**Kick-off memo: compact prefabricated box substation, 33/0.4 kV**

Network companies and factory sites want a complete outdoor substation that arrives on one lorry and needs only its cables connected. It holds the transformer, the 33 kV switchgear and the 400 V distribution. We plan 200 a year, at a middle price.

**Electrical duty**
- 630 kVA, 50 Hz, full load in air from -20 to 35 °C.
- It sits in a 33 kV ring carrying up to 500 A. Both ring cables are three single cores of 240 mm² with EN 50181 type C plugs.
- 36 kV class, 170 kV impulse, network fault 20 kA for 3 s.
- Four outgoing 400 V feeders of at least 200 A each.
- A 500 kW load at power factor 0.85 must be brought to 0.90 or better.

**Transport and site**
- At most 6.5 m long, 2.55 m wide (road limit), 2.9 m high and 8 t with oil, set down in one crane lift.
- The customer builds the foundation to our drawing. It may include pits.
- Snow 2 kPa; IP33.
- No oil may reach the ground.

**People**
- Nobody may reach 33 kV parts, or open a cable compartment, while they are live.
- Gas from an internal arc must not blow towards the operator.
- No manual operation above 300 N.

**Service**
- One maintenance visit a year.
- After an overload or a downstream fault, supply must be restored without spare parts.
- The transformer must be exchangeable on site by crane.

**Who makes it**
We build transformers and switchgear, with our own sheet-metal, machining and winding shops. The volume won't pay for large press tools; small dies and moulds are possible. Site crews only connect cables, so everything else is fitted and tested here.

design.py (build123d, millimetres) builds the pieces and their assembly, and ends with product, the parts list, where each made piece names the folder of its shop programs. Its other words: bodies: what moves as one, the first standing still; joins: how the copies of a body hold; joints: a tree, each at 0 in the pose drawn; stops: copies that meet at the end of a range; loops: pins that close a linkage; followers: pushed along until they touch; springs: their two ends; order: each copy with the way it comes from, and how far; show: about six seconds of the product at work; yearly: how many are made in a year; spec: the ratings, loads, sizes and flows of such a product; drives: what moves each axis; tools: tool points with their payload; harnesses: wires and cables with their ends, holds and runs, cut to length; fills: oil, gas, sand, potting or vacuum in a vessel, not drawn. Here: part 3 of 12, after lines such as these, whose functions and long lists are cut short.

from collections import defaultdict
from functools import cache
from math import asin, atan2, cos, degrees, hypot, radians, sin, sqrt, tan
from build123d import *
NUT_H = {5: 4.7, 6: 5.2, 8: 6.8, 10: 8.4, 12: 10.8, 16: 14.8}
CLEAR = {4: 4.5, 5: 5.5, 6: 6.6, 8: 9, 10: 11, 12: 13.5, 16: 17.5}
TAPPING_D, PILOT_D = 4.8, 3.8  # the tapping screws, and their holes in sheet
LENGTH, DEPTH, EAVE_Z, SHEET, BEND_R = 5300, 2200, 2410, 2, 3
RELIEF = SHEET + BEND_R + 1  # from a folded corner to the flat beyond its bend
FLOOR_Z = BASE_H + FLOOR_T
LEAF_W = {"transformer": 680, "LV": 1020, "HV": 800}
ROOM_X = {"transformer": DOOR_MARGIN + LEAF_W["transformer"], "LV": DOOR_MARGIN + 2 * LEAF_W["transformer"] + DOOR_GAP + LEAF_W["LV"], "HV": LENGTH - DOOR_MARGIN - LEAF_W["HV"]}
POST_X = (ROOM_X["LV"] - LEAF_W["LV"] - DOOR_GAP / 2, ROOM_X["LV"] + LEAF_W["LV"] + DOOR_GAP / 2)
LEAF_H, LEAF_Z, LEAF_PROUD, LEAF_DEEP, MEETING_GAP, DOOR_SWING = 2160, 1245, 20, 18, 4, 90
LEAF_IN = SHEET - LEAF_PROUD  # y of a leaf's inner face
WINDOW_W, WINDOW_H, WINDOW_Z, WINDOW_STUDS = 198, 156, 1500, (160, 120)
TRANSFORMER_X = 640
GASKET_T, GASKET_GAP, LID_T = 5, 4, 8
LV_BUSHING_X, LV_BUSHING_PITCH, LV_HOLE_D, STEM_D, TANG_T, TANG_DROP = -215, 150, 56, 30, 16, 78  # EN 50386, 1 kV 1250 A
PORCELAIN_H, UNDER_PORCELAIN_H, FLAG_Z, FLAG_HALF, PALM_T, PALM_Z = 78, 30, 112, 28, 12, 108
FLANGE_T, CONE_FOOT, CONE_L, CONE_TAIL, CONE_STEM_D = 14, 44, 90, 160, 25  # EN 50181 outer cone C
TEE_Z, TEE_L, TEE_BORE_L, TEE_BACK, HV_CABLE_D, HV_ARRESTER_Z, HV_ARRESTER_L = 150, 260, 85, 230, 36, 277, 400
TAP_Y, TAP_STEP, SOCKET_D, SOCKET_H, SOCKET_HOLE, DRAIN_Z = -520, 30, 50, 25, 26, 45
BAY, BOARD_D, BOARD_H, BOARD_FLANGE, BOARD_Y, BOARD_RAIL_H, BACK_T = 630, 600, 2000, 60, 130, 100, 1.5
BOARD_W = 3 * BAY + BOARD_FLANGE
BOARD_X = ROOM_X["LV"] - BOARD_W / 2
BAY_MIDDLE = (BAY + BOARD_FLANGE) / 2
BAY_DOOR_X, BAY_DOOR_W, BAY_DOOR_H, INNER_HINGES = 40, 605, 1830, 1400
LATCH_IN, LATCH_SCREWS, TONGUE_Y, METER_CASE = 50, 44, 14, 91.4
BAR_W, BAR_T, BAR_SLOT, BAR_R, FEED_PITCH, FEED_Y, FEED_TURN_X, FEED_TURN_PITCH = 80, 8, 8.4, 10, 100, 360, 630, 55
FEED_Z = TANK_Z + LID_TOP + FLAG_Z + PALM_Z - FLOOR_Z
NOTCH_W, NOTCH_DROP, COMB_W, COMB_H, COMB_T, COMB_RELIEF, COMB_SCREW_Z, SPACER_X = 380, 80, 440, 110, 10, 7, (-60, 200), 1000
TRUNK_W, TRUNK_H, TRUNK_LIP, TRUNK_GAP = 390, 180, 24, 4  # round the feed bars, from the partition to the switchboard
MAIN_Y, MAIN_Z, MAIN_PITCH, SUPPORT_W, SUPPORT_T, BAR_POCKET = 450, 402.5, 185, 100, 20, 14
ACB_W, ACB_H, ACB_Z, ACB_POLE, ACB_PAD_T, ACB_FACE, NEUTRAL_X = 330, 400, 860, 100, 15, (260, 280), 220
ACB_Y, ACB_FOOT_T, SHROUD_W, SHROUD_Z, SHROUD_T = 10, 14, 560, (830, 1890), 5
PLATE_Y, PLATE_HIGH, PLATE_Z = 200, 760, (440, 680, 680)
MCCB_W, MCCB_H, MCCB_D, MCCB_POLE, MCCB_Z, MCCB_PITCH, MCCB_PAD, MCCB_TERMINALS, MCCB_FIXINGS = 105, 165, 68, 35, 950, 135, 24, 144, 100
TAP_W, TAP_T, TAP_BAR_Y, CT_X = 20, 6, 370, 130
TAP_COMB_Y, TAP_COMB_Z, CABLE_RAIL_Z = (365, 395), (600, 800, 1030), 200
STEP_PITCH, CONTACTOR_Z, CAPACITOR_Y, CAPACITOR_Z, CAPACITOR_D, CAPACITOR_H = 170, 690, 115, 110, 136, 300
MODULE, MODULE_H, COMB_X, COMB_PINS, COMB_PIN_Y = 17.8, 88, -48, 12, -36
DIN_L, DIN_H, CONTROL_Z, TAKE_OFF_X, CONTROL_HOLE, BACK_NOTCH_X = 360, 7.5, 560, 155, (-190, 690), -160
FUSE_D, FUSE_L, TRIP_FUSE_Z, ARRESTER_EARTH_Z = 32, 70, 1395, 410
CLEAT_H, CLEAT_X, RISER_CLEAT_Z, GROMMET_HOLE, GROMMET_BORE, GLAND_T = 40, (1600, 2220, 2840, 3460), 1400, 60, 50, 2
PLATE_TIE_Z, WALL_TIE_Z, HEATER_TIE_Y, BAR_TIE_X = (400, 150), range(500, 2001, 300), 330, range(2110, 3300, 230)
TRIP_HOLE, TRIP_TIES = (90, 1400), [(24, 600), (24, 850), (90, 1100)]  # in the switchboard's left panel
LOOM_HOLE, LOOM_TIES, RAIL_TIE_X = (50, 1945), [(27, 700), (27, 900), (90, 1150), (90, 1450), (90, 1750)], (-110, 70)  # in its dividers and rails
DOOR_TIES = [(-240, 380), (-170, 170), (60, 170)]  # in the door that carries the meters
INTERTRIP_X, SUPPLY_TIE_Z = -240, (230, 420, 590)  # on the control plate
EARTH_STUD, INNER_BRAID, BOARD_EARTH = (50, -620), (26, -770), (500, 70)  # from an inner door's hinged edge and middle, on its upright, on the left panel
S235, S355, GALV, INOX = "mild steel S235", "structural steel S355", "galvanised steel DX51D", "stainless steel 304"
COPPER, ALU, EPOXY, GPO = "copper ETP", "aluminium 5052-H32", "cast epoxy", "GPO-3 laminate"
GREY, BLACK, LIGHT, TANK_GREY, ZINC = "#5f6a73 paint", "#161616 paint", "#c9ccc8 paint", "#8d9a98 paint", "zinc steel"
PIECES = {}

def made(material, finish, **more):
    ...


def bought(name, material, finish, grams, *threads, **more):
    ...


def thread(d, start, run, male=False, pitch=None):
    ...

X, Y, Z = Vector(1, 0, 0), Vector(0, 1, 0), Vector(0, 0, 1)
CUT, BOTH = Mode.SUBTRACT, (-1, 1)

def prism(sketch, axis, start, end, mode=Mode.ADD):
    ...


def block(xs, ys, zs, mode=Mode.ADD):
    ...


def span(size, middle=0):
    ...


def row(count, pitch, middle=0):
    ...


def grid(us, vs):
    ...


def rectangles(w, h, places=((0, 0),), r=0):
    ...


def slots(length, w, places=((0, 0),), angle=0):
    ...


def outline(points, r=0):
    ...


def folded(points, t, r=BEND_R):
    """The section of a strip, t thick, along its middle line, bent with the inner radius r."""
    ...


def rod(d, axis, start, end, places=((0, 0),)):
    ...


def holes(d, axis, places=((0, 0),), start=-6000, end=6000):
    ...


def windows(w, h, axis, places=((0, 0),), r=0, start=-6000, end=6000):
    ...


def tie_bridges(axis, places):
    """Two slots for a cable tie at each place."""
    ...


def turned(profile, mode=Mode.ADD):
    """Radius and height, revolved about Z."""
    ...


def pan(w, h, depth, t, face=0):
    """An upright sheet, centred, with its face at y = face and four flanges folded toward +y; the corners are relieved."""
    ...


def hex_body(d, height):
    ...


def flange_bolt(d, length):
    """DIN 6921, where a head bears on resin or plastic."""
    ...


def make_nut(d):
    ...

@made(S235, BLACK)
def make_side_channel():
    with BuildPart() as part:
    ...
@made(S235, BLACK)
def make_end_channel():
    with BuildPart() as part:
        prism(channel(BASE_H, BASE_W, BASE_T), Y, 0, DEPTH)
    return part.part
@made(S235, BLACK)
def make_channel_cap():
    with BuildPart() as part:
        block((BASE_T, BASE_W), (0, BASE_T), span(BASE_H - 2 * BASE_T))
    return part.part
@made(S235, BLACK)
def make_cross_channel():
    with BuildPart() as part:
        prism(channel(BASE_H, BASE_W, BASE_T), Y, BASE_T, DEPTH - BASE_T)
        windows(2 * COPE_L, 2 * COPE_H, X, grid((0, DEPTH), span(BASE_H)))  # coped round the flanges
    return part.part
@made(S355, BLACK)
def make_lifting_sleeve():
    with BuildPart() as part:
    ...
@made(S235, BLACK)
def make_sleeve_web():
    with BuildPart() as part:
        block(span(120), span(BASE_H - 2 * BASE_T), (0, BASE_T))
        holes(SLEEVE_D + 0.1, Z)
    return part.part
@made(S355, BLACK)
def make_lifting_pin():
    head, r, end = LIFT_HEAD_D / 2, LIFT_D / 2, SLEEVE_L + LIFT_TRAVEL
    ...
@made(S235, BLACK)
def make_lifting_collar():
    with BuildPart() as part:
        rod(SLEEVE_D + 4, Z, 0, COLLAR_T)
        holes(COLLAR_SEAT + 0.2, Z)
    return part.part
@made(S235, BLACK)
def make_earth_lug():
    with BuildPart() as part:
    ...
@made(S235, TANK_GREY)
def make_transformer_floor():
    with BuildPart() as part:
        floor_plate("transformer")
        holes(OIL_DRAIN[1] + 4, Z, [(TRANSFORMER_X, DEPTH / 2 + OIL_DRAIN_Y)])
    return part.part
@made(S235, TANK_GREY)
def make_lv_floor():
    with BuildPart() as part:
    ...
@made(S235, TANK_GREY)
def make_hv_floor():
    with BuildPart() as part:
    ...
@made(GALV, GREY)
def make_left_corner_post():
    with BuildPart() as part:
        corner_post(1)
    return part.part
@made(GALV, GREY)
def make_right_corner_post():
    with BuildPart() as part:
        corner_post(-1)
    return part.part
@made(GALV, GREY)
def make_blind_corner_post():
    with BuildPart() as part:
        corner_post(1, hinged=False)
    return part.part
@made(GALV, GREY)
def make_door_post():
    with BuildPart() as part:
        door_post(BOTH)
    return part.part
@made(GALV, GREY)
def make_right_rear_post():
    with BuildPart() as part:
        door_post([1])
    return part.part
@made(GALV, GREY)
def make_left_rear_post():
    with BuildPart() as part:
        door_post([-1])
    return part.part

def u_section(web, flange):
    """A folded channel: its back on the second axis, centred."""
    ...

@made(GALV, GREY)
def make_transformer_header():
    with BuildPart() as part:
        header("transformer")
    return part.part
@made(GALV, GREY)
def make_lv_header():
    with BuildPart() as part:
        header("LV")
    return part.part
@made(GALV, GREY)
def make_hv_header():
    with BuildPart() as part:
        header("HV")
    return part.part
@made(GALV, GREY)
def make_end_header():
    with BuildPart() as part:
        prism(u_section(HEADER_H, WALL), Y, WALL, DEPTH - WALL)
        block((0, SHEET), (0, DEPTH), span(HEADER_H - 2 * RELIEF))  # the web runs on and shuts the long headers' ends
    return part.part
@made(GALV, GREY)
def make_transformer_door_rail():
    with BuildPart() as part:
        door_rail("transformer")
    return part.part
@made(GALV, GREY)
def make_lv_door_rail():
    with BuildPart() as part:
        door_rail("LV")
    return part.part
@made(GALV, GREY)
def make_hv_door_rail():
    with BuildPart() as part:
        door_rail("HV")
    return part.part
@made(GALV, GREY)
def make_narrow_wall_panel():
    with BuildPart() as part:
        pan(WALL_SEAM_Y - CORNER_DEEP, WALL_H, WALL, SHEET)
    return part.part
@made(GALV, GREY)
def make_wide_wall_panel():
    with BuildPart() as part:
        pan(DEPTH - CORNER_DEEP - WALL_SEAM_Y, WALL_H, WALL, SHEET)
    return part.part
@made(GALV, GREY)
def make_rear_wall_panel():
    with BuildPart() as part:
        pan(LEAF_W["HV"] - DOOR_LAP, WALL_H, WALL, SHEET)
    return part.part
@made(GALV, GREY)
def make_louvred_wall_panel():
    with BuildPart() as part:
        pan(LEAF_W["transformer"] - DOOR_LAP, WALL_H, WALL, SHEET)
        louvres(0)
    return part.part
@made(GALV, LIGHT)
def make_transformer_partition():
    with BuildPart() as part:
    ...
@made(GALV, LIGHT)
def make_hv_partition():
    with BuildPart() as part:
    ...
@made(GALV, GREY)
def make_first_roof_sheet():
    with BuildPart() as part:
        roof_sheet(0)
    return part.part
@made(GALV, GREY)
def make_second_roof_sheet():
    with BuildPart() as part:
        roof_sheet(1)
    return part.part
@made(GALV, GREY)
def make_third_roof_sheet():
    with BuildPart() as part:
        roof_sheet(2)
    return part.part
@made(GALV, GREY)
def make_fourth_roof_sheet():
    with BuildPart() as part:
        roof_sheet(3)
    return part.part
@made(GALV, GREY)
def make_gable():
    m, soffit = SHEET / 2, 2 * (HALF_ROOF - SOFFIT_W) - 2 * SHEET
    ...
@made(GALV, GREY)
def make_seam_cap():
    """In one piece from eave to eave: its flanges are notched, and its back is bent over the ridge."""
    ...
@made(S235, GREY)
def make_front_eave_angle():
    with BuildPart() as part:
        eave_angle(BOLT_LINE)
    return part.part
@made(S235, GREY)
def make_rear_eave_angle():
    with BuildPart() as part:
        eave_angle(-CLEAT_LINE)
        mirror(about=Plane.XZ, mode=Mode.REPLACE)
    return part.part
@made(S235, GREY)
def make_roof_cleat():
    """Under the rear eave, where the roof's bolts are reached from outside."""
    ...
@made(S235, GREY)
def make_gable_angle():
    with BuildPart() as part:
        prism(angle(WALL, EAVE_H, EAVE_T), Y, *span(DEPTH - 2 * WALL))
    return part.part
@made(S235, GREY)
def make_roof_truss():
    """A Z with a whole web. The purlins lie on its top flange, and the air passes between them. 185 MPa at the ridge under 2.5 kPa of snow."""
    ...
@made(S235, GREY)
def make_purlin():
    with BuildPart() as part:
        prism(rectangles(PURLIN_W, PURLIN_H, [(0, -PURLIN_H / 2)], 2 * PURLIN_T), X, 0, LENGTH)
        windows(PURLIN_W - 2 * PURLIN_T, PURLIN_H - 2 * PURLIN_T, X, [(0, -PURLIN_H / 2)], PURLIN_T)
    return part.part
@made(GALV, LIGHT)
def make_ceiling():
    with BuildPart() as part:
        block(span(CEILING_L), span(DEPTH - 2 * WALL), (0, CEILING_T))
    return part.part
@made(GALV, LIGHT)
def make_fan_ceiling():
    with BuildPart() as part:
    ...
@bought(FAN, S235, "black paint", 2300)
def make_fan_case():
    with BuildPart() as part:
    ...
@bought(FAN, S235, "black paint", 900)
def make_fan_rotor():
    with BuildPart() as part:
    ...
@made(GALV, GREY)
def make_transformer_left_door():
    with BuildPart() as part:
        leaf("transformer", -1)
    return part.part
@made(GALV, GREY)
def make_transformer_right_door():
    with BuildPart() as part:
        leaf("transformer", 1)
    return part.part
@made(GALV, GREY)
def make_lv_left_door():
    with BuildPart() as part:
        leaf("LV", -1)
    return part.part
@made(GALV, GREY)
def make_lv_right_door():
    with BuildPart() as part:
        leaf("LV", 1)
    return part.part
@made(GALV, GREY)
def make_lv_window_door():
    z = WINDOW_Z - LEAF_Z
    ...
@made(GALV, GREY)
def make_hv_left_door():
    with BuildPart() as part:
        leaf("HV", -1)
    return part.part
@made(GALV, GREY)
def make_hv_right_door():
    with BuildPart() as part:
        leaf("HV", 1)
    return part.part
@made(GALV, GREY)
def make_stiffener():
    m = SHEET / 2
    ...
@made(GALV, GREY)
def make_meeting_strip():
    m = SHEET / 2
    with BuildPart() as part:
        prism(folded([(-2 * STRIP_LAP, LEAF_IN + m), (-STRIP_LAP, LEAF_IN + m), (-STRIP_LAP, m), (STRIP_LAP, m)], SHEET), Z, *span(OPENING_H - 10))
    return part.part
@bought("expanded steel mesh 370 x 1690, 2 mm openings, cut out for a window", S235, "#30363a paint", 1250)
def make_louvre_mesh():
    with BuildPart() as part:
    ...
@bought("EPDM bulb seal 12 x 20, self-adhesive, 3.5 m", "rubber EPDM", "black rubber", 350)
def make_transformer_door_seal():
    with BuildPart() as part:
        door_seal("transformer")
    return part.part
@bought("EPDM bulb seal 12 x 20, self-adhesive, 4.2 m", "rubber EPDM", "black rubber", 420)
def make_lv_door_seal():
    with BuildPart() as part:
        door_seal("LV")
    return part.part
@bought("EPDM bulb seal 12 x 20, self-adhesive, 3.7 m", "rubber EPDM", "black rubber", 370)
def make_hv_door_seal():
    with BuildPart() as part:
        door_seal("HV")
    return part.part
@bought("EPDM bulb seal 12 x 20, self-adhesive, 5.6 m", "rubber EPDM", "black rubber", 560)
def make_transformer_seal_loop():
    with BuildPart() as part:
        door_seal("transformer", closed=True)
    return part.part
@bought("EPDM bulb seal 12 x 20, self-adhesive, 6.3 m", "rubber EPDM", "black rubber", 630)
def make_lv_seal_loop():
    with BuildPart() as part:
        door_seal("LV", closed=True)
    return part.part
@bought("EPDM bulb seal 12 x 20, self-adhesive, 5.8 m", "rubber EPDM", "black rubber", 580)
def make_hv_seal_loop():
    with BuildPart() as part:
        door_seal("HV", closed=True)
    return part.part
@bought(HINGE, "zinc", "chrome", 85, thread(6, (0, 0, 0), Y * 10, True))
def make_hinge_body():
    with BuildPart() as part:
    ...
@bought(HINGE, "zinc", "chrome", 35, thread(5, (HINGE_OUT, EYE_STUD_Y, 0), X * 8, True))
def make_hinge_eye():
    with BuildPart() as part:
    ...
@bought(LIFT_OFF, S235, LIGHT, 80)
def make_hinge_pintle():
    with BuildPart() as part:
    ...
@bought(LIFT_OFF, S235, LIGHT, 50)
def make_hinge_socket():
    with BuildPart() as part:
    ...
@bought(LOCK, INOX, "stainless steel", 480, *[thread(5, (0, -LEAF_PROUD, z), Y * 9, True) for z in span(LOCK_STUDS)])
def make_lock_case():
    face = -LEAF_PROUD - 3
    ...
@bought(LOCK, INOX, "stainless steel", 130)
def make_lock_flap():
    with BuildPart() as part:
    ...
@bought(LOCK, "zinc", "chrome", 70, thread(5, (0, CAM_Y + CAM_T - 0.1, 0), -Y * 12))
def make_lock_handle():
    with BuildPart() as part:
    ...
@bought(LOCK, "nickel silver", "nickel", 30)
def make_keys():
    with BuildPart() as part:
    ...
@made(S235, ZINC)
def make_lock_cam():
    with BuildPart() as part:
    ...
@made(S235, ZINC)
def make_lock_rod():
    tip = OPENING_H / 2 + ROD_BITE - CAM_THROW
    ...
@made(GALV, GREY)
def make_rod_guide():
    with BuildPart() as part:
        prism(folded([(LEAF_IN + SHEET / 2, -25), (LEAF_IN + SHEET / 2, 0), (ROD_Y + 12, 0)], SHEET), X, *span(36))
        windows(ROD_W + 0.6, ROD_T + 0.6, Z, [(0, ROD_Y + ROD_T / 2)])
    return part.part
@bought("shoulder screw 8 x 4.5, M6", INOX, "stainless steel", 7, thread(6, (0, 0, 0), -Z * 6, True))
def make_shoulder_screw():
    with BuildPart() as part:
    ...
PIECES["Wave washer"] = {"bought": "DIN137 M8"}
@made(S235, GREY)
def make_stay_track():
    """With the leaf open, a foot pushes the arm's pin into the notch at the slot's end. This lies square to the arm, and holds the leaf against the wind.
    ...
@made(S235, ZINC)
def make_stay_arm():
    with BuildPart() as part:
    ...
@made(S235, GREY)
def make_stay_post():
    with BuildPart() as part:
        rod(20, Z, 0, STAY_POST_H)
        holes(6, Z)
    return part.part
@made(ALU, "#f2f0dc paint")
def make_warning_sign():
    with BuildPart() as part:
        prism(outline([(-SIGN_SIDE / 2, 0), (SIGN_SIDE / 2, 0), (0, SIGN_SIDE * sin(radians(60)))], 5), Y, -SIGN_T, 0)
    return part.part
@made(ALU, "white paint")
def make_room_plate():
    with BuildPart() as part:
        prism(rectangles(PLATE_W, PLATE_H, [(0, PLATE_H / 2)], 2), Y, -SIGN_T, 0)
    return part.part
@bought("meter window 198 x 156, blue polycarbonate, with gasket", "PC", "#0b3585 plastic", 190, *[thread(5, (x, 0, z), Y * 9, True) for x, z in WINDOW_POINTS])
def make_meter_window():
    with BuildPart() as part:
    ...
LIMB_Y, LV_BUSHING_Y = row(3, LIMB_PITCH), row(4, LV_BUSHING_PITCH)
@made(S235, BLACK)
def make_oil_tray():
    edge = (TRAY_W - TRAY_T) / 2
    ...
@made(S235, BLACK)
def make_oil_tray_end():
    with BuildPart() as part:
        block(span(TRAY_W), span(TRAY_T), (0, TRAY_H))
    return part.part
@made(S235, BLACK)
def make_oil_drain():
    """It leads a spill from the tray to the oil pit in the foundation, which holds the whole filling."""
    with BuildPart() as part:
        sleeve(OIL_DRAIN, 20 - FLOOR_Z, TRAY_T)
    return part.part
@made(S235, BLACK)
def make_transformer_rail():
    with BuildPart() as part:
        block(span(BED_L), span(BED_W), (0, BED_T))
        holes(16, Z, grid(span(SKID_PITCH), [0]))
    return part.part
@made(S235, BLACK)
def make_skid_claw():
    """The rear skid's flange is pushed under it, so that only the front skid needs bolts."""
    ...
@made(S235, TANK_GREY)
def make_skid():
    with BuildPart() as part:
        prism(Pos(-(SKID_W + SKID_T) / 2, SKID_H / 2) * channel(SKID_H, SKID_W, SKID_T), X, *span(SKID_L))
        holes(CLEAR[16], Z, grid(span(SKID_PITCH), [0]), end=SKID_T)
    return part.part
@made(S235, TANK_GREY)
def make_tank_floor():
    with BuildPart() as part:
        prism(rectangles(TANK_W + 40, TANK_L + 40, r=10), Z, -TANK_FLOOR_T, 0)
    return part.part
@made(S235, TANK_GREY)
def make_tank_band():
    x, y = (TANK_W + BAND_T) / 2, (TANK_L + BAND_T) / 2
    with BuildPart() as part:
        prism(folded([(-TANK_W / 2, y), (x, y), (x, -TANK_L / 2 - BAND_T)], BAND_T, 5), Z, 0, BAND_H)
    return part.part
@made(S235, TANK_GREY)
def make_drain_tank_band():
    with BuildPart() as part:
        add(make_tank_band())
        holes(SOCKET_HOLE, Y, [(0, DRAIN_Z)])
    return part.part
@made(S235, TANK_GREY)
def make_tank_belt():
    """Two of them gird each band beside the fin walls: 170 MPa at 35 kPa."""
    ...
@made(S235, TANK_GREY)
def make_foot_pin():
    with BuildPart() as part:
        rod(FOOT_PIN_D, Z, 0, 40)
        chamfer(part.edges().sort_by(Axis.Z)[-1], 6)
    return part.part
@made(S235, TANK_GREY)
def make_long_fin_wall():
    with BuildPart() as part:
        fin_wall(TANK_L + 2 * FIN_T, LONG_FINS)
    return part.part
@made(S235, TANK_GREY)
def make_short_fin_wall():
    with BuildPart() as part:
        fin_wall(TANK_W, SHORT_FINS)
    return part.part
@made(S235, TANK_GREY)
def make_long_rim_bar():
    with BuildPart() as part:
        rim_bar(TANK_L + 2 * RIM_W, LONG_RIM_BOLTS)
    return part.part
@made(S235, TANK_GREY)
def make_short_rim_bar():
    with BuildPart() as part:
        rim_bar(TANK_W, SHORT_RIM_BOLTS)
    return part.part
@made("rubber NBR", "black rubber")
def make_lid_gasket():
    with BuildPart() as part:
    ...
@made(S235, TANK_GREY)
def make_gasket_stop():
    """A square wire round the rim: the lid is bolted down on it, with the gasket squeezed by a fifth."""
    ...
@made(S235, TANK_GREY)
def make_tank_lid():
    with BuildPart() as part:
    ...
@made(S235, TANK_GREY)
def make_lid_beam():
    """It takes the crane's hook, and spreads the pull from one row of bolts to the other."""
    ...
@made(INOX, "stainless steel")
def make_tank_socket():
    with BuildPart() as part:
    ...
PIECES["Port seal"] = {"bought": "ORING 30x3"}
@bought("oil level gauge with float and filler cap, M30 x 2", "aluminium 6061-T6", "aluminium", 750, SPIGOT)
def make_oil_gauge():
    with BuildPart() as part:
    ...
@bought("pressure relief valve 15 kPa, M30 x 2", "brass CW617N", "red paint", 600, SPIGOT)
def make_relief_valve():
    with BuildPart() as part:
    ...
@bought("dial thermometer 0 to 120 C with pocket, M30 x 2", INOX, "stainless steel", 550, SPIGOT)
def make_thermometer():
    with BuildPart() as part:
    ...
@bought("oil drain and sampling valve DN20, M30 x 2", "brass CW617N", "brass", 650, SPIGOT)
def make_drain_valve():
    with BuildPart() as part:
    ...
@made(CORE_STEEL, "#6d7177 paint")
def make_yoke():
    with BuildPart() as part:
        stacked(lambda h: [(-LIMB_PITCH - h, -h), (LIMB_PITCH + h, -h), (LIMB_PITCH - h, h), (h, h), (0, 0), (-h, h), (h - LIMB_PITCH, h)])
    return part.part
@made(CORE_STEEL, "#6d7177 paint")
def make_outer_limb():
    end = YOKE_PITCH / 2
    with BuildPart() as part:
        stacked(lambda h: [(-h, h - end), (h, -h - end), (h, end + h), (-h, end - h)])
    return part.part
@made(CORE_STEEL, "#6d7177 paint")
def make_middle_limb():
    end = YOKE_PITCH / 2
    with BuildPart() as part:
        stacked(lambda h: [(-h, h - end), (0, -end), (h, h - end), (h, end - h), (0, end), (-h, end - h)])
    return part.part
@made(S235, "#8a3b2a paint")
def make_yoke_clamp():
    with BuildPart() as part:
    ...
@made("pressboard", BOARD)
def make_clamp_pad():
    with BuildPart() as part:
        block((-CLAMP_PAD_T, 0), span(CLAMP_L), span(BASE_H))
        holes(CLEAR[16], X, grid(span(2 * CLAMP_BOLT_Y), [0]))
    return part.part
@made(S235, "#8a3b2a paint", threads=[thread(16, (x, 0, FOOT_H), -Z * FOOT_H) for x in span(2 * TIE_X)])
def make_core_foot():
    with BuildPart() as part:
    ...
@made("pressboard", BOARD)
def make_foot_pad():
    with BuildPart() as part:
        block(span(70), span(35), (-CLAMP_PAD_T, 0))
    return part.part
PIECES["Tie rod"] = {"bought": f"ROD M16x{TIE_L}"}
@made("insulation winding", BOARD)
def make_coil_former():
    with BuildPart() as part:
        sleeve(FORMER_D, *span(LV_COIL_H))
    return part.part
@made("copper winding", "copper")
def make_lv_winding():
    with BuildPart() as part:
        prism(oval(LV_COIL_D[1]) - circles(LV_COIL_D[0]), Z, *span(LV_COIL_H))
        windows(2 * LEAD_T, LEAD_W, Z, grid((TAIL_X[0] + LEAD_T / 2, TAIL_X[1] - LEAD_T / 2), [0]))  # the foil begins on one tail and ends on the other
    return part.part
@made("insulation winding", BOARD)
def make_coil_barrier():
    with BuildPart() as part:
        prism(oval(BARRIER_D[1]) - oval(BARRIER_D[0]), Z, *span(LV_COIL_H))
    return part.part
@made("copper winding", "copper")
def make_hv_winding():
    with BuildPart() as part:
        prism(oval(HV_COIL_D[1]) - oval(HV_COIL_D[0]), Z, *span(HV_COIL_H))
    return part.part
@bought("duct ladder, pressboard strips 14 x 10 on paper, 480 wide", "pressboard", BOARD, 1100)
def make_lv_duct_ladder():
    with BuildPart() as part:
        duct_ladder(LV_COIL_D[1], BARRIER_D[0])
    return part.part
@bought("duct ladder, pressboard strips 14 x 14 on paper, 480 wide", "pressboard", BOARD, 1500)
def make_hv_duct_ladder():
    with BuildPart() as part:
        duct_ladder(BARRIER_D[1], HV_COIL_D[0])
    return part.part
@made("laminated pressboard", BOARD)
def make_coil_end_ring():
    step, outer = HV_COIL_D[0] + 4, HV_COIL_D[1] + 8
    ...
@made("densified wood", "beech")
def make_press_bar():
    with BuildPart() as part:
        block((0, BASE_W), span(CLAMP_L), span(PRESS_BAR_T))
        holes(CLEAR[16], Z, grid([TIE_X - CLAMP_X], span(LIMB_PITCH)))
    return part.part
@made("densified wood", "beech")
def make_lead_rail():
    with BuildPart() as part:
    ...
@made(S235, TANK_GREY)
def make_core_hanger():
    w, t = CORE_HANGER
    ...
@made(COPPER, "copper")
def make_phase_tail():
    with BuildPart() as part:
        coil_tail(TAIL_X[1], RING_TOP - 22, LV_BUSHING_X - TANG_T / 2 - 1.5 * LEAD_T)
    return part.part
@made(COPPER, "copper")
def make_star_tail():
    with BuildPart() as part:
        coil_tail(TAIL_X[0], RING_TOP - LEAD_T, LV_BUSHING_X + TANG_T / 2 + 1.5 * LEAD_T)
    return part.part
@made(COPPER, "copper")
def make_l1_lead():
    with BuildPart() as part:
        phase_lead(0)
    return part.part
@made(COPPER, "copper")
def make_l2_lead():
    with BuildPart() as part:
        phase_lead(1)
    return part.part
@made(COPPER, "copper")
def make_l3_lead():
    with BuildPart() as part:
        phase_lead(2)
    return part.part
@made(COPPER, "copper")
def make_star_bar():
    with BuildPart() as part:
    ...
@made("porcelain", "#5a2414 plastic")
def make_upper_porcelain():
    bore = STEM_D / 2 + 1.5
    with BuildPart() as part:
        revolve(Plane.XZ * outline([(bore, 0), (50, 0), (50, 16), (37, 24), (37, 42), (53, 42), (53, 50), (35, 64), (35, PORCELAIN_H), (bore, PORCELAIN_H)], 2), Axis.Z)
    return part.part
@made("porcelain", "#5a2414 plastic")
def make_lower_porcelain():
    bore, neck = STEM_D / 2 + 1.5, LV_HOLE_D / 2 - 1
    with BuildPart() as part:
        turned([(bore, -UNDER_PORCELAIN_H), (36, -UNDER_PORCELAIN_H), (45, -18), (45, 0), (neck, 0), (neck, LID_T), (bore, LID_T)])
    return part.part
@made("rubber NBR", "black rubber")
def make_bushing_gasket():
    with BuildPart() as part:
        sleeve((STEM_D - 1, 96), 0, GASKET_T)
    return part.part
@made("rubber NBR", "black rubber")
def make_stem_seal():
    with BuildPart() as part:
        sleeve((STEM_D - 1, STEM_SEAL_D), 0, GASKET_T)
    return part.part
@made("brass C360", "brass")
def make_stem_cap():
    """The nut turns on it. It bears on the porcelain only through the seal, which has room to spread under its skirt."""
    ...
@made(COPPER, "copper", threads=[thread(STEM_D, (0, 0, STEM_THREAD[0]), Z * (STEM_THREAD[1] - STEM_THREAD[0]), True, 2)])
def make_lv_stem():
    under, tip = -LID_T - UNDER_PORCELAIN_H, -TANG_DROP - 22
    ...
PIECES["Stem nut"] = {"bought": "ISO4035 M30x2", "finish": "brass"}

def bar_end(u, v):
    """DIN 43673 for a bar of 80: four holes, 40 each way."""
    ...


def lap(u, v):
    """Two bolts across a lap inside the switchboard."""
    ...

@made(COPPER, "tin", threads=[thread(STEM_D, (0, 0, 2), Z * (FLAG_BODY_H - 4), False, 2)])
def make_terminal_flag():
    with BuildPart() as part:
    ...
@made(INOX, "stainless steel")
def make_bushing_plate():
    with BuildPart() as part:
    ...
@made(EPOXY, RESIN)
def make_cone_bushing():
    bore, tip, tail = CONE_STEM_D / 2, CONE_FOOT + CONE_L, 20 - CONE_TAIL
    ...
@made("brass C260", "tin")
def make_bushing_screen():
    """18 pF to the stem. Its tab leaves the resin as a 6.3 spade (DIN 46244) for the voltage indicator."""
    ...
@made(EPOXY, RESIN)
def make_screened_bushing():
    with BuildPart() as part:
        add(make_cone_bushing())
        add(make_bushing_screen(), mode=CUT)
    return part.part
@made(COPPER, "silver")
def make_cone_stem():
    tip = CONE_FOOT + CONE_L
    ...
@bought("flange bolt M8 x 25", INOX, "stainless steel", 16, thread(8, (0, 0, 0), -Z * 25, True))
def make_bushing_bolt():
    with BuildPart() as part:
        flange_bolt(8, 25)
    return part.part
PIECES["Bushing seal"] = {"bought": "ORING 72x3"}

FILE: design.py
@bought("screened separable tee connector 36 kV 630 A, EN 50181 type C, with M16 stud", "rubber EPDM", "black rubber", 2400, thread(16, (0, 0, CONE_FOOT + CONE_L), -Z * 24, True))
def make_tee_connector():
    tip = CONE_FOOT + CONE_L
    with BuildPart() as part:
        turned([(0, CONE_FOOT), (40, CONE_FOOT), (40, TEE_BACK - 15), (30, TEE_BACK), (0, TEE_BACK)])
        rod(66, X, 0, TEE_L - 70, [(0, TEE_Z)])
        rod(56, X, 0, TEE_L, [(0, TEE_Z)])
        holes(HV_CABLE_D + 8, X, [(0, TEE_Z)], start=TEE_L - TEE_BORE_L)  # the cable's jacket ends in this bore, its core in a shear-bolt lug
        turned([(0, CONE_FOOT), (27.5, CONE_FOOT), (22.5, tip), (0, tip)], CUT)
        rod(16, Z, tip - 24, tip)
    return part.part


@bought("screened coupling surge arrester, 45 kV rated, 10 kA, for the back of a tee connector", "rubber EPDM", "black rubber", 4300)
def make_hv_arrester():
    back = HV_ARRESTER_Z + 50
    with BuildPart() as part:
        turned([(0, TEE_BACK), (30, TEE_BACK), (39.5, TEE_BACK - 15), (39.5, TEE_BACK - 42), (46, TEE_BACK - 42), (46, TEE_BACK), (40, TEE_BACK + 8), (40, back - 10), (30, back), (0, back)])
        rod(70, X, 0, HV_ARRESTER_L - 20, [(0, HV_ARRESTER_Z)])
        rod(30, X, 0, HV_ARRESTER_L, [(0, HV_ARRESTER_Z)])
    return part.part


TAP_SWITCH = "off-circuit tap switch 36 kV 30 A, three phases, five positions, with detent and seal"
TAP_DROP, TAP_STUD_X, TAP_STUD_Y, TAP_STUD_PITCH = 130, 40, row(3, 380), 25


@bought(TAP_SWITCH, "phenolic laminate", "#6b3d1e plastic", 4200, thread(STEM_D, (0, 0, 0), Z * 22, True, 2))
def make_tap_switch():
    with BuildPart() as part:
        block(span(50), (-35, 470 - TAP_Y), span(60, -TAP_DROP))
        rod(56, Z, -TAP_DROP, -LID_T)
        rod(STEM_D, Z, -LID_T, 22)
        holes(14.1, Z, start=-60)
        rod(8, X, 25, TAP_STUD_X, [(y - TAP_Y, -TAP_DROP) for middle in TAP_STUD_Y for y in row(6, TAP_STUD_PITCH, middle)])
    return part.part

@bought(TAP_SWITCH, "aluminium 6061-T6", "aluminium", 130, thread(STEM_D, (0, 0, 0), Z * 15, False, 2))
def make_tap_dial():
    """The switch's ring nut, with a tick for each position."""
    with BuildPart() as part:
        hex_body(STEM_D, 15)
        rod(104, Z, 0, 4)
        holes(STEM_D, Z)
        with Locations(*[Rot(0, 0, turn) * Pos(43, 0, 4) for turn in row(5, TAP_STEP)]):
            Box(12, 2, 1.6, mode=CUT)
    return part.part


@bought(TAP_SWITCH, "aluminium 6061-T6", "red paint", 220)
def make_tap_knob():
    with BuildPart() as part:
        rod(14, Z, -58, 22)
        rod(64, Z, 22, 38)
        prism(outline([(-32, -8), (30, -8), (42, 0), (30, 8), (-32, 8)]), Z, 38, 56)
    return part.part


# ======== LV switchboard
WEB_X = [k * BAY for k in range(4)]
BAY_X = [x + BAY_MIDDLE for x in WEB_X[:3]]
FEED_YS = row(4, FEED_PITCH, FEED_Y)
MAIN_ZS = row(4, -MAIN_PITCH, MAIN_Z)
POLE_X = [*row(3, ACB_POLE, BAY_X[0]), BAY_X[0] + NEUTRAL_X]
PAD_Y = FEED_YS[1] + BAR_T / 2  # the back of the main breaker's pads
PAD_Z = span(ACB_H + BAR_W + 10, ACB_Z + ACB_H / 2)
MCCB_X = [*row(4, MCCB_PITCH, BAY_X[1]), BAY_X[2] - 1.5 * MCCB_PITCH]
TAP_XS = [pole for x in MCCB_X for pole in row(3, MCCB_POLE, x)]
SHROUD_SCREWS = grid(span(ACB_W - 36), [ACB_H - 30])
FOOT_POINTS = grid([BOARD_FLANGE / 2 + 5], (330, BOARD_D - 40))
COVER_SCREW_Z = span(1500, BOARD_H / 2)
ACB_BOLTS = grid(span(ACB_W + 30), (70, 240))
(ARRESTER_X, METER_BREAKER_X), CONTROL_X = row(2, 4 * MODULE, COMB_X - 2 * MODULE), row(2, 2 * MODULE, COMB_X + 4 * MODULE)
STEP_BREAKER_X, CONTACTOR_X = row(3, 95), row(3, 130, 35)
MAIN_WINDOW = (90, 3 * MAIN_PITCH + BAR_W + 50)
END_COVER_SCREWS = grid([MAIN_Y], span(MAIN_WINDOW[1] + 25, MAIN_Z))
CONTACTOR_SCREWS = [(-30, -55), (30, 55)]
DIN_AT = {0: (0, CONTROL_Z), 2: (70, MCCB_Z)}
COMB_POINTS = grid(span((NOTCH_W + COMB_W) / 2), COMB_SCREW_Z)
TOP_POINTS = grid([BOARD_FLANGE / 2], span(BOARD_D - 50, BOARD_D / 2))


def feed_window(y, z):
    windows(NOTCH_W, 1000, X, [(y, z - NOTCH_DROP + 500)], 10)
    holes(PILOT_D, X, [(y + u, z + v) for u, v in COMB_POINTS])


def tongue_slot(z):
    windows(8, 70, X, [(TONGUE_Y + 3.8, z)])


def board_panel():
    """An upright of the switchboard, its flanges toward +x."""
    with BuildPart(mode=Mode.PRIVATE) as blank:
        pan(BOARD_D, BOARD_H, BOARD_FLANGE, SHEET)
    with Locations(Pos(0, BOARD_D / 2, BOARD_H / 2) * Rot(0, 0, -90)):
        add(blank.part)
    holes(CLEAR[8], Z, FOOT_POINTS, end=SHEET)
    holes(PILOT_D, Z, TOP_POINTS, start=BOARD_H - SHEET)
    holes(PILOT_D, Y, grid(span(28, BOARD_FLANGE / 2), COVER_SCREW_Z), start=BOARD_D - SHEET)
    tongue_slot(BOARD_H / 2)


def bar_windows():
    windows(*MAIN_WINDOW, X, [(MAIN_Y, MAIN_Z)], 10)
    holes(PILOT_D, X, END_COVER_SCREWS)
    windows(TAP_COMB_Y[1] - TAP_COMB_Y[0] + 0.4, COMB_T + 0.4, X, grid([sum(TAP_COMB_Y) / 2], TAP_COMB_Z))


@made(GALV, LIGHT)
def make_board_left_panel():
    with BuildPart() as part:
        board_panel()
        feed_window(FEED_Y, FEED_Z)
        holes(GROMMET_HOLE, X, [TRIP_HOLE])
        tie_bridges(X, TRIP_TIES)
        holes(CLEAR[10], X, [BOARD_EARTH])
    return part.part


@made(GALV, LIGHT)
def make_board_divider():
    with BuildPart() as part:
        board_panel()
        bar_windows()
        holes(GROMMET_HOLE, X, [LOOM_HOLE])
        holes(40, X, grid(span(BOARD_D / 2, BOARD_D / 2), [BOARD_H - 70]))  # for the crane's hooks
        tie_bridges(X, LOOM_TIES)
        holes(5, X, [(INNER_BRAID[0], BOARD_H / 2 + INNER_BRAID[1])])
    return part.part


@made(GALV, LIGHT)
def make_board_right_panel():
    with BuildPart() as part:
        board_panel()
        bar_windows()
    return part.part


def bar_plate(depth):
    """It shuts an upright's window and holds the main bars, in slots so deep."""
    prism(rectangles(SUPPORT_W, MAIN_WINDOW[1] + 50, [(MAIN_Y, MAIN_Z)], 5), X, 0, SUPPORT_T)
    prism(slots(BAR_W - 2, BAR_SLOT, grid([MAIN_Y], MAIN_ZS), 90), X, 0, depth, CUT)
    holes(CLEAR[5], X, END_COVER_SCREWS)


@made(GPO, "#a52a22 plastic")
def make_busbar_end_cover():
    with BuildPart() as part:
        bar_plate(BAR_POCKET)
    return part.part


@made(GALV, LIGHT)
def make_board_rail():
    """It laps one panel's flange; its tab lies on the next panel."""
    m, end = SHEET / 2, BAY - BAY_MIDDLE
    with BuildPart() as part:
        prism(u_section(BOARD_RAIL_H, 18), X, RELIEF - BAY_MIDDLE, end - RELIEF)
        prism(folded([(0, m), (end - m, m), (end - m, 12)], SHEET), Z, *span(BOARD_RAIL_H - 2 * RELIEF))
        windows(8, 3, Y, grid(RAIL_TIE_X, span(9)))
    return part.part


@made(GALV, LIGHT)
def make_board_top():
    with BuildPart() as part:
        block((0, BOARD_W), (0, BOARD_D), (0, SHEET))
        holes(CLEAR[5], Z, [(web + x, y) for web in WEB_X[::3] for x, y in TOP_POINTS])
        windows(8, 200, Z, [(x, FEED_Y) for middle in BAY_X for x in row(12, 30, middle)])
    return part.part


@made(GALV, LIGHT)
def make_board_back():
    with BuildPart() as part:
        block(span(BAY - 2), (0, BACK_T), (10, BOARD_H - 10))
        holes(CLEAR[5], Y, grid(span(BAY - 28), COVER_SCREW_Z))
        windows(8, 100, Y, grid(row(14, 30), [220]))
        windows(160, 100, Y, [(BACK_NOTCH_X, 0)], 10)
    return part.part


def shelf(deep):
    prism(Rot(0, 0, -90) * u_section(deep, 30), X, SHEET - BAY_MIDDLE, BAY - BAY_MIDDLE)


ACB_SHELF_Y = 155


@made(GALV, LIGHT)
def make_breaker_shelf():
    with BuildPart() as part:
        shelf(240)
        holes(CLEAR[10], Z, [(x, y - ACB_SHELF_Y) for x, y in ACB_BOLTS])
    return part.part


@made(GALV, LIGHT)
def make_capacitor_shelf():
    with BuildPart() as part:
        shelf(150)
        holes(CLEAR[12], Z, grid(row(3, STEP_PITCH), [0]))
    return part.part


@made(GPO, "#a52a22 plastic")
def make_bar_support():
    with BuildPart() as part:
        bar_plate(SUPPORT_T)
    return part.part


@made(GPO, "#a52a22 plastic")
def make_tap_comb():
    """Three of them brace the taps, at most 230 apart: 100 MPa in the copper at 20 kA."""
    with BuildPart() as part:
        block((WEB_X[1] - 12, WEB_X[3] + 14), TAP_COMB_Y, span(COMB_T))
        windows(TAP_W + 0.4, 20, Z, grid(TAP_XS, [TAP_BAR_Y - 2]), 3.5)
    return part.part


@made(GALV, LIGHT)
def make_cable_rail():
    """For the clamps of the outgoing cables."""
    with BuildPart() as part:
        prism(u_section(50, 25), X, SHEET - BAY_MIDDLE, BAY - BAY_MIDDLE)
        prism(slots(20, CLEAR[8], grid(row(10, 55), [0])), Y, 0, SHEET, CUT)
    return part.part


def mounting_plate(bay):
    """Spot welded between two uprights. x = 0 is the middle of the bay's opening, z = 0 the floor."""
    prism(Pos((BAY + SHEET) / 2 - BAY_MIDDLE, 0) * Rot(0, 0, 90) * u_section(BAY - SHEET, 25), Z, *span(PLATE_HIGH, PLATE_Z[bay]))
    places = [p for x in MCCB_X if abs(x - BAY_X[bay]) < BAY / 2 for p in mccb_screws(x - BAY_X[bay], MCCB_Z)]
    if bay in DIN_AT:
        places += grid(span(DIN_L - 35, DIN_AT[bay][0]), [DIN_AT[bay][1]])
    holes(4, Y, places)


def mccb_screws(x=0, z=0):
    return [(x + side * MCCB_POLE, z + side * MCCB_FIXINGS / 2) for side in BOTH]


@made(GALV, LIGHT)
def make_control_plate():
    with BuildPart() as part:
        mounting_plate(0)
        holes(GROMMET_HOLE, Y, [CONTROL_HOLE])
        holes(CLEAR[10], Y, [(ARRESTER_X, ARRESTER_EARTH_Z)])
        tie_bridges(Y, grid((INTERTRIP_X, *CONTROL_X), PLATE_TIE_Z) + grid([TAKE_OFF_X - BAY_X[0]], SUPPLY_TIE_Z))
    return part.part


@made(GALV, LIGHT)
def make_feeder_plate():
    with BuildPart() as part:
        mounting_plate(1)
    return part.part


@made(GALV, LIGHT)
def make_capacitor_plate():
    with BuildPart() as part:
        mounting_plate(2)
        holes(PILOT_D, Y, [(x + u, CONTACTOR_Z + v) for x in CONTACTOR_X for u, v in CONTACTOR_SCREWS])
    return part.part


def inner_door(w, h):
    pan(w, h, LEAF_DEEP, SHEET, -LEAF_PROUD)
    holes(22.5, Y, [(w / 2 - LATCH_IN, 0)])
    holes(CLEAR[5], Y, grid([w / 2 - LATCH_IN], span(LATCH_SCREWS)))


def earth_stud_hole(w):
    holes(5, Y, [(EARTH_STUD[0] - w / 2, EARTH_STUD[1])])


PIECES["Earth stud"] = {"bought": "STUD M5x12"}


@cache
def make_earth_stud():
    with BuildPart() as part:
        rod(5, Z, 0, 12)
    return part.part


BAY_DOOR_MIDDLE = BAY_DOOR_X + BAY_DOOR_W / 2
BEHIND_WINDOW = (ROOM_X["LV"] + LEAF_W["LV"] / 2 - BOARD_X - WEB_X[2] - BAY_DOOR_MIDDLE, WINDOW_Z - FLOOR_Z - BOARD_H / 2)
METERS = ({}, {}, {"Energy meter": BEHIND_WINDOW, "Power factor controller": (-BEHIND_WINDOW[0], BEHIND_WINDOW[1])})


def bay_door(bay):
    inner_door(BAY_DOOR_W, BAY_DOOR_H)
    windows(8, 100, Y, grid(row(14, 30), [-780]))
    if METERS[bay]:
        windows(92, 92, Y, METERS[bay].values())  # IEC 61554 cut-out for a bezel of 96


@made(GALV, LIGHT)
def make_incomer_door():
    with BuildPart() as part:
        bay_door(0)
        windows(ACB_FACE[0] + 8, ACB_FACE[1] + 6, Y, [(BAY_MIDDLE - BAY_DOOR_MIDDLE, ACB_Z + (ACB_H - BOARD_H) / 2)], 4)
    return part.part


@made(GALV, LIGHT)
def make_feeder_door():
    with BuildPart() as part:
        bay_door(1)
    return part.part


@made(GALV, LIGHT)
def make_capacitor_door():
    with BuildPart() as part:
        bay_door(2)
        earth_stud_hole(BAY_DOOR_W)
        tie_bridges(Y, DOOR_TIES[:1])
        windows(8, 3, Y, [(x, v) for x, z in DOOR_TIES[1:] for v in span(9, z)])
    return part.part


LATCH = "quarter-turn latch with flange and square insert"


@bought(LATCH, "zinc", "chrome", 90, *[thread(5, (0, LEAF_IN, z), Y * 8) for z in span(LATCH_SCREWS)])
def make_latch_body():
    with BuildPart() as part:
        prism(slots(LATCH_SCREWS - 10, 26, angle=90), Y, LEAF_IN, LEAF_IN + 8)
        rod(22, Y, -LEAF_PROUD - 4, TONGUE_Y)
        holes(14.1, Y)
        holes(18, Y, end=LEAF_IN + 4)
        holes(5, Y, grid([0], span(LATCH_SCREWS)))
    return part.part

@bought(LATCH, "zinc", "chrome", 55)
def make_latch_tongue():
    with BuildPart() as part:
        block(span(8), (-LEAF_PROUD - 3, LEAF_IN + 2), span(8))
        rod(17, Y, LEAF_IN + 2, LEAF_IN + 4)
        rod(14, Y, LEAF_IN + 4, TONGUE_Y)
        prism(slots(36, 18, [(18, 0)]), Y, TONGUE_Y, TONGUE_Y + 4)
    return part.part


# Bars: bright at the joints, with an epoxy coat in the phase's colour between them
PHASE_COLOUR = ("#d8b416 paint", "#1d7a3a paint", "#b3231c paint", "#3a7fc2 paint")
PHASES = ("L1", "L2", "L3", "N")
FLAG_X = TRANSFORMER_X + LV_BUSHING_X - BOARD_X
FLAG_YS = [DEPTH / 2 + y - FLAG_HALF - BAR_T / 2 - BOARD_Y for y in LV_BUSHING_Y]


def feed_bar(k):
    """From the transformer's flag to above the main breaker, on edge."""
    turn = row(4, FEED_TURN_PITCH, FEED_TURN_X - BOARD_X)[k]
    prism(folded([(FLAG_X - BAR_W / 2, FLAG_YS[k]), (turn, FLAG_YS[k]), (turn, FEED_YS[k]), (POLE_X[k] + BAR_W / 2, FEED_YS[k])], BAR_T, BAR_R), Z, *span(BAR_W))
    holes(CLEAR[12], Y, bar_end(FLAG_X, 0) + lap(POLE_X[k], 0))


@made(COPPER, PHASE_COLOUR[0])
def make_l1_feed_bar():
    with BuildPart() as part:
        feed_bar(0)
    return part.part


@made(COPPER, PHASE_COLOUR[1])
def make_l2_feed_bar():
    with BuildPart() as part:
        feed_bar(1)
    return part.part


@made(COPPER, PHASE_COLOUR[2])
def make_l3_feed_bar():
    with BuildPart() as part:
        feed_bar(2)
    return part.part


@made(COPPER, PHASE_COLOUR[3])
def make_n_feed_bar():
    with BuildPart() as part:
        feed_bar(3)
    return part.part


def link_bar(top, bottom, level):
    """An upright bar between two bolted joints (y, z), stepped at a level."""
    step = [(top[0], level), (bottom[0], level)] if top[0] != bottom[0] else []
    prism(folded([(top[0], top[1] + BAR_W / 2), *step, (bottom[0], bottom[1] - BAR_W / 2)], BAR_T, BAR_R), X, *span(BAR_W))
    holes(CLEAR[12], Y, lap(0, top[1]) + lap(0, bottom[1]))


@made(COPPER, "tin")
def make_straight_dropper():
    with BuildPart() as part:
        link_bar((0, FEED_Z), (0, PAD_Z[1]), None)
        holes(8, Y, [(0, TRIP_FUSE_Z)])
    return part.part


@made(COPPER, "tin")
def make_stepped_dropper():
    with BuildPart() as part:
        link_bar((-FEED_PITCH, FEED_Z), (0, PAD_Z[1]), (FEED_Z + PAD_Z[1]) / 2)
    return part.part


@made(COPPER, PHASE_COLOUR[3])
def make_neutral_dropper():
    with BuildPart() as part:
        link_bar((FEED_YS[3] - BAR_T, FEED_Z), (MAIN_Y + BAR_T, MAIN_ZS[3]), MAIN_ZS[3] + BAR_W)
        holes(8, Y, [(0, TRIP_FUSE_Z)])
    return part.part


def riser(k):
    link_bar((PAD_Y + BAR_T / 2, PAD_Z[0]), (MAIN_Y - BAR_T, MAIN_ZS[k]), MAIN_ZS[k] + 68)


@made(COPPER, PHASE_COLOUR[0])
def make_l1_riser():
    with BuildPart() as part:
        riser(0)
    return part.part


@made(COPPER, PHASE_COLOUR[1])
def make_l2_riser():
    with BuildPart() as part:
        riser(1)
    return part.part


@made(COPPER, PHASE_COLOUR[2])
def make_l3_riser():
    with BuildPart() as part:
        riser(2)
    return part.part


def main_bar(k):
    block((TAKE_OFF_X - 25, WEB_X[3] + SHEET + BAR_POCKET - 2), span(BAR_T), span(BAR_W))
    holes(CLEAR[12], Y, lap(POLE_X[k], 0) + [(MCCB_X[-1], 0)] * (k == 3))
    holes(8, Y, [(x + (k - 1) * MCCB_POLE * (k < 3), 0) for x in MCCB_X] + [(TAKE_OFF_X, 0)])


@made(COPPER, PHASE_COLOUR[0])
def make_l1_main_bar():
    with BuildPart() as part:
        main_bar(0)
    return part.part


@made(COPPER, PHASE_COLOUR[1])
def make_l2_main_bar():
    with BuildPart() as part:
        main_bar(1)
    return part.part


@made(COPPER, PHASE_COLOUR[2])
def make_l3_main_bar():
    with BuildPart() as part:
        main_bar(2)
    return part.part


@made(COPPER, PHASE_COLOUR[3])
def make_n_main_bar():
    with BuildPart() as part:
        main_bar(3)
    return part.part


TERMINAL_Z = MCCB_Z + MCCB_TERMINALS / 2


def tap_bar(k):
    """From a main bar over the mounting plate to a breaker's upper terminal."""
    front, back, top, z = PLATE_Y - MCCB_PAD - TAP_T / 2, MAIN_Y - (BAR_T + TAP_T) / 2, PLATE_Z[1] + PLATE_HIGH / 2 + 30, MAIN_ZS[k]
    prism(folded([(front, TERMINAL_Z - 10), (front, top), (TAP_BAR_Y, top), (TAP_BAR_Y, z + 60), (back, z + 60), (back, z - 20)], TAP_T, 8), X, *span(TAP_W))
    holes(CLEAR[8], Y, [(0, TERMINAL_Z)], end=PLATE_Y)
    holes(CLEAR[8], Y, [(0, z)])


@made(COPPER, PHASE_COLOUR[0])
def make_l1_tap_bar():
    with BuildPart() as part:
        tap_bar(0)
    return part.part


@made(COPPER, PHASE_COLOUR[1])
def make_l2_tap_bar():
    with BuildPart() as part:
        tap_bar(1)
    return part.part


@made(COPPER, PHASE_COLOUR[2])
def make_l3_tap_bar():
    with BuildPart() as part:
        tap_bar(2)
    return part.part


def comb(reach):
    block(span(COMB_T), span(COMB_W), (0, reach))
    windows(BAR_SLOT, BAR_W, X, grid(row(4, FEED_PITCH), [0]))
    prism(slots(BAR_SLOT, COMB_RELIEF, grid(row(4, FEED_PITCH), span(BAR_W - COMB_RELIEF))), X, *span(COMB_T), CUT)  # room for the bars' corners
    holes(CLEAR[5], X, COMB_POINTS)


@made(GPO, "#a52a22 plastic")
def make_lower_comb():
    with BuildPart() as part:
        comb(-COMB_H)
    return part.part


@made(GPO, "#a52a22 plastic")
def make_partition_comb():
    with BuildPart() as part:
        comb(EAVE_Z - FLOOR_Z - FEED_Z)
    return part.part


@made(GPO, "#a52a22 plastic")
def make_board_comb():
    with BuildPart() as part:
        comb(BOARD_H - FEED_Z - RELIEF)
    return part.part


TRUNK_L = BOARD_X - POST_X[0] - SHEET / 2 - TRUNK_GAP
TRUNK_SCREWS = grid([8], span(TRUNK_W + TRUNK_LIP + 4))


@made(GALV, LIGHT)
def make_bar_trunk():
    """One half is welded to the partition; the other, turned over, is screwed on it."""
    edge, m = (TRUNK_W - SHEET) / 2, SHEET / 2
    half = [(TRUNK_W / 2 + TRUNK_LIP, -m), (edge, -m), (edge, m - TRUNK_H / 2)]
    with BuildPart() as part:
        prism(folded(half + [(-y, z) for y, z in reversed(half)], SHEET), X, *span(TRUNK_L))
        holes(PILOT_D, Z, TRUNK_SCREWS)
        holes(CLEAR[5], Z, [(-x, y) for x, y in TRUNK_SCREWS])
    return part.part


@made(GPO, "#a52a22 plastic")
def make_bar_spacer():
    with BuildPart() as part:
        block(span(40), span(3 * FEED_PITCH + 60), span(24, BAR_W / 2))
        windows(BAR_SLOT, BAR_W, X, grid(row(4, FEED_PITCH), [0]))
        holes(CLEAR[8], Z, grid([0], span(2 * FEED_PITCH)))
    return part.part


@bought("flange bolt M8 x 120", INOX, "stainless steel", 52, thread(8, (0, 0, 0), -Z * 120, True))
def make_spacer_bolt():
    with BuildPart() as part:
        flange_bolt(8, 120)
    return part.part


@bought("flange nut M8", INOX, "stainless steel", 7, thread(8, (0, 0, 0), Z * 8))
def make_spacer_nut():
    with BuildPart() as part:
        flange_bolt(8, 0)
        holes(8, Z)
    return part.part


@bought("nut M12 with captive conical washer", "bolt steel 23MnB4", ZINC, 26, thread(12, (0, 0, 3), Z * NUT_H[12]))
def make_bar_nut():
    with BuildPart() as part:
        turned([(6.5, 0), (14.5, 0), (14.5, 2), (9, 3), (6.5, 3)])
        with Locations((0, 0, 3)):
            add(make_nut(12))
    return part.part


def fuse_holder():
    turned([(0, 0), (FUSE_D / 2 - 3, 0), (FUSE_D / 2 - 3, 8), (FUSE_D / 2, 8), (FUSE_D / 2, FUSE_L - 15), (10, FUSE_L - 12), (10, FUSE_L), (0, FUSE_L)])
    rod(8, Z, -BAR_T, 0)


@bought("busbar fuse holder with M8 stud, fuse-link 14 x 51 gG 50 A 120 kA", "BMC", "black plastic", 90, thread(8, (0, 0, 0), -Z * BAR_T, True))
def make_control_fuse():
    with BuildPart() as part:
        fuse_holder()
    return part.part


@bought("busbar fuse holder with M8 stud, fuse-link 14 x 51 gG 6 A 120 kA", "BMC", "black plastic", 90, thread(8, (0, 0, 0), -Z * BAR_T, True))
def make_trip_fuse():
    with BuildPart() as part:
        fuse_holder()
    return part.part


ACB_HOLES = [p for x in row(3, ACB_POLE) for z in PAD_Z for p in lap(x, z - ACB_Z)]


@bought("air circuit breaker 400 V 1250 A 50 kA, three poles, fixed, with trip unit and shunt trip", "BMC", "#3b3e42 plastic", 42000, *[thread(12, (x, PAD_Y, z), -Y * ACB_PAD_T) for x, z in ACB_HOLES],
        *[thread(10, (x, y, 0), Z * ACB_FOOT_T) for x, y in ACB_BOLTS], *[thread(6, (x, ACB_Y, z), Y * 12) for x, z in SHROUD_SCREWS])
def make_main_breaker():
    face = -LEAF_PROUD - 6
    with BuildPart() as part:
        block(span(ACB_W), (ACB_Y, PAD_Y), (0, ACB_H))
        block(span(ACB_W + 60), (45, 265), (0, ACB_FOOT_T))
        prism(rectangles(*ACB_FACE, [(0, ACB_H / 2)], 6), Y, face, ACB_Y)
        windows(70, 200, Y, [(-80, ACB_H / 2)], 3, end=face + 2)  # trip unit
        windows(26, 210, Y, [(100, ACB_H / 2)], 6, end=face + 5)  # charging lever
        rod(30, Y, face - 3, face, grid((-5, 45), [250]))  # off and on
        prism(rectangles(BAR_W, BAR_W + 10, grid(row(3, ACB_POLE), [z - ACB_Z for z in PAD_Z])), Y, PAD_Y - ACB_PAD_T, PAD_Y)
        holes(12, Y, ACB_HOLES)
        holes(10, Z, ACB_BOLTS)
        holes(6, Y, SHROUD_SCREWS, end=ACB_Y + 14)
    return part.part


@made("PC V0", "clear")
def make_incomer_shroud():
    """With the door open it shuts the bay from the control plate up, where the bars stay live while the main breaker is off."""
    low, high = (z - ACB_Z for z in SHROUD_Z)
    with BuildPart() as part:
        prism(rectangles(SHROUD_W, high - low, [(0, (low + high) / 2)], 10), Y, ACB_Y - SHROUD_T, ACB_Y)
        windows(ACB_FACE[0] + 1, ACB_FACE[1] + 1, Y, [(0, ACB_H / 2)], 6)
        windows(140, 90, Y, [(SHROUD_W / 2, BOARD_H / 2 - ACB_Z)], 6)  # clears the door's latch
        holes(CLEAR[6], Y, SHROUD_SCREWS)
    return part.part


MCCB_STUDS = grid(row(3, MCCB_POLE), span(MCCB_TERMINALS))
MCCB = "moulded-case circuit breaker 400 V 250 A 36 kA, three poles"
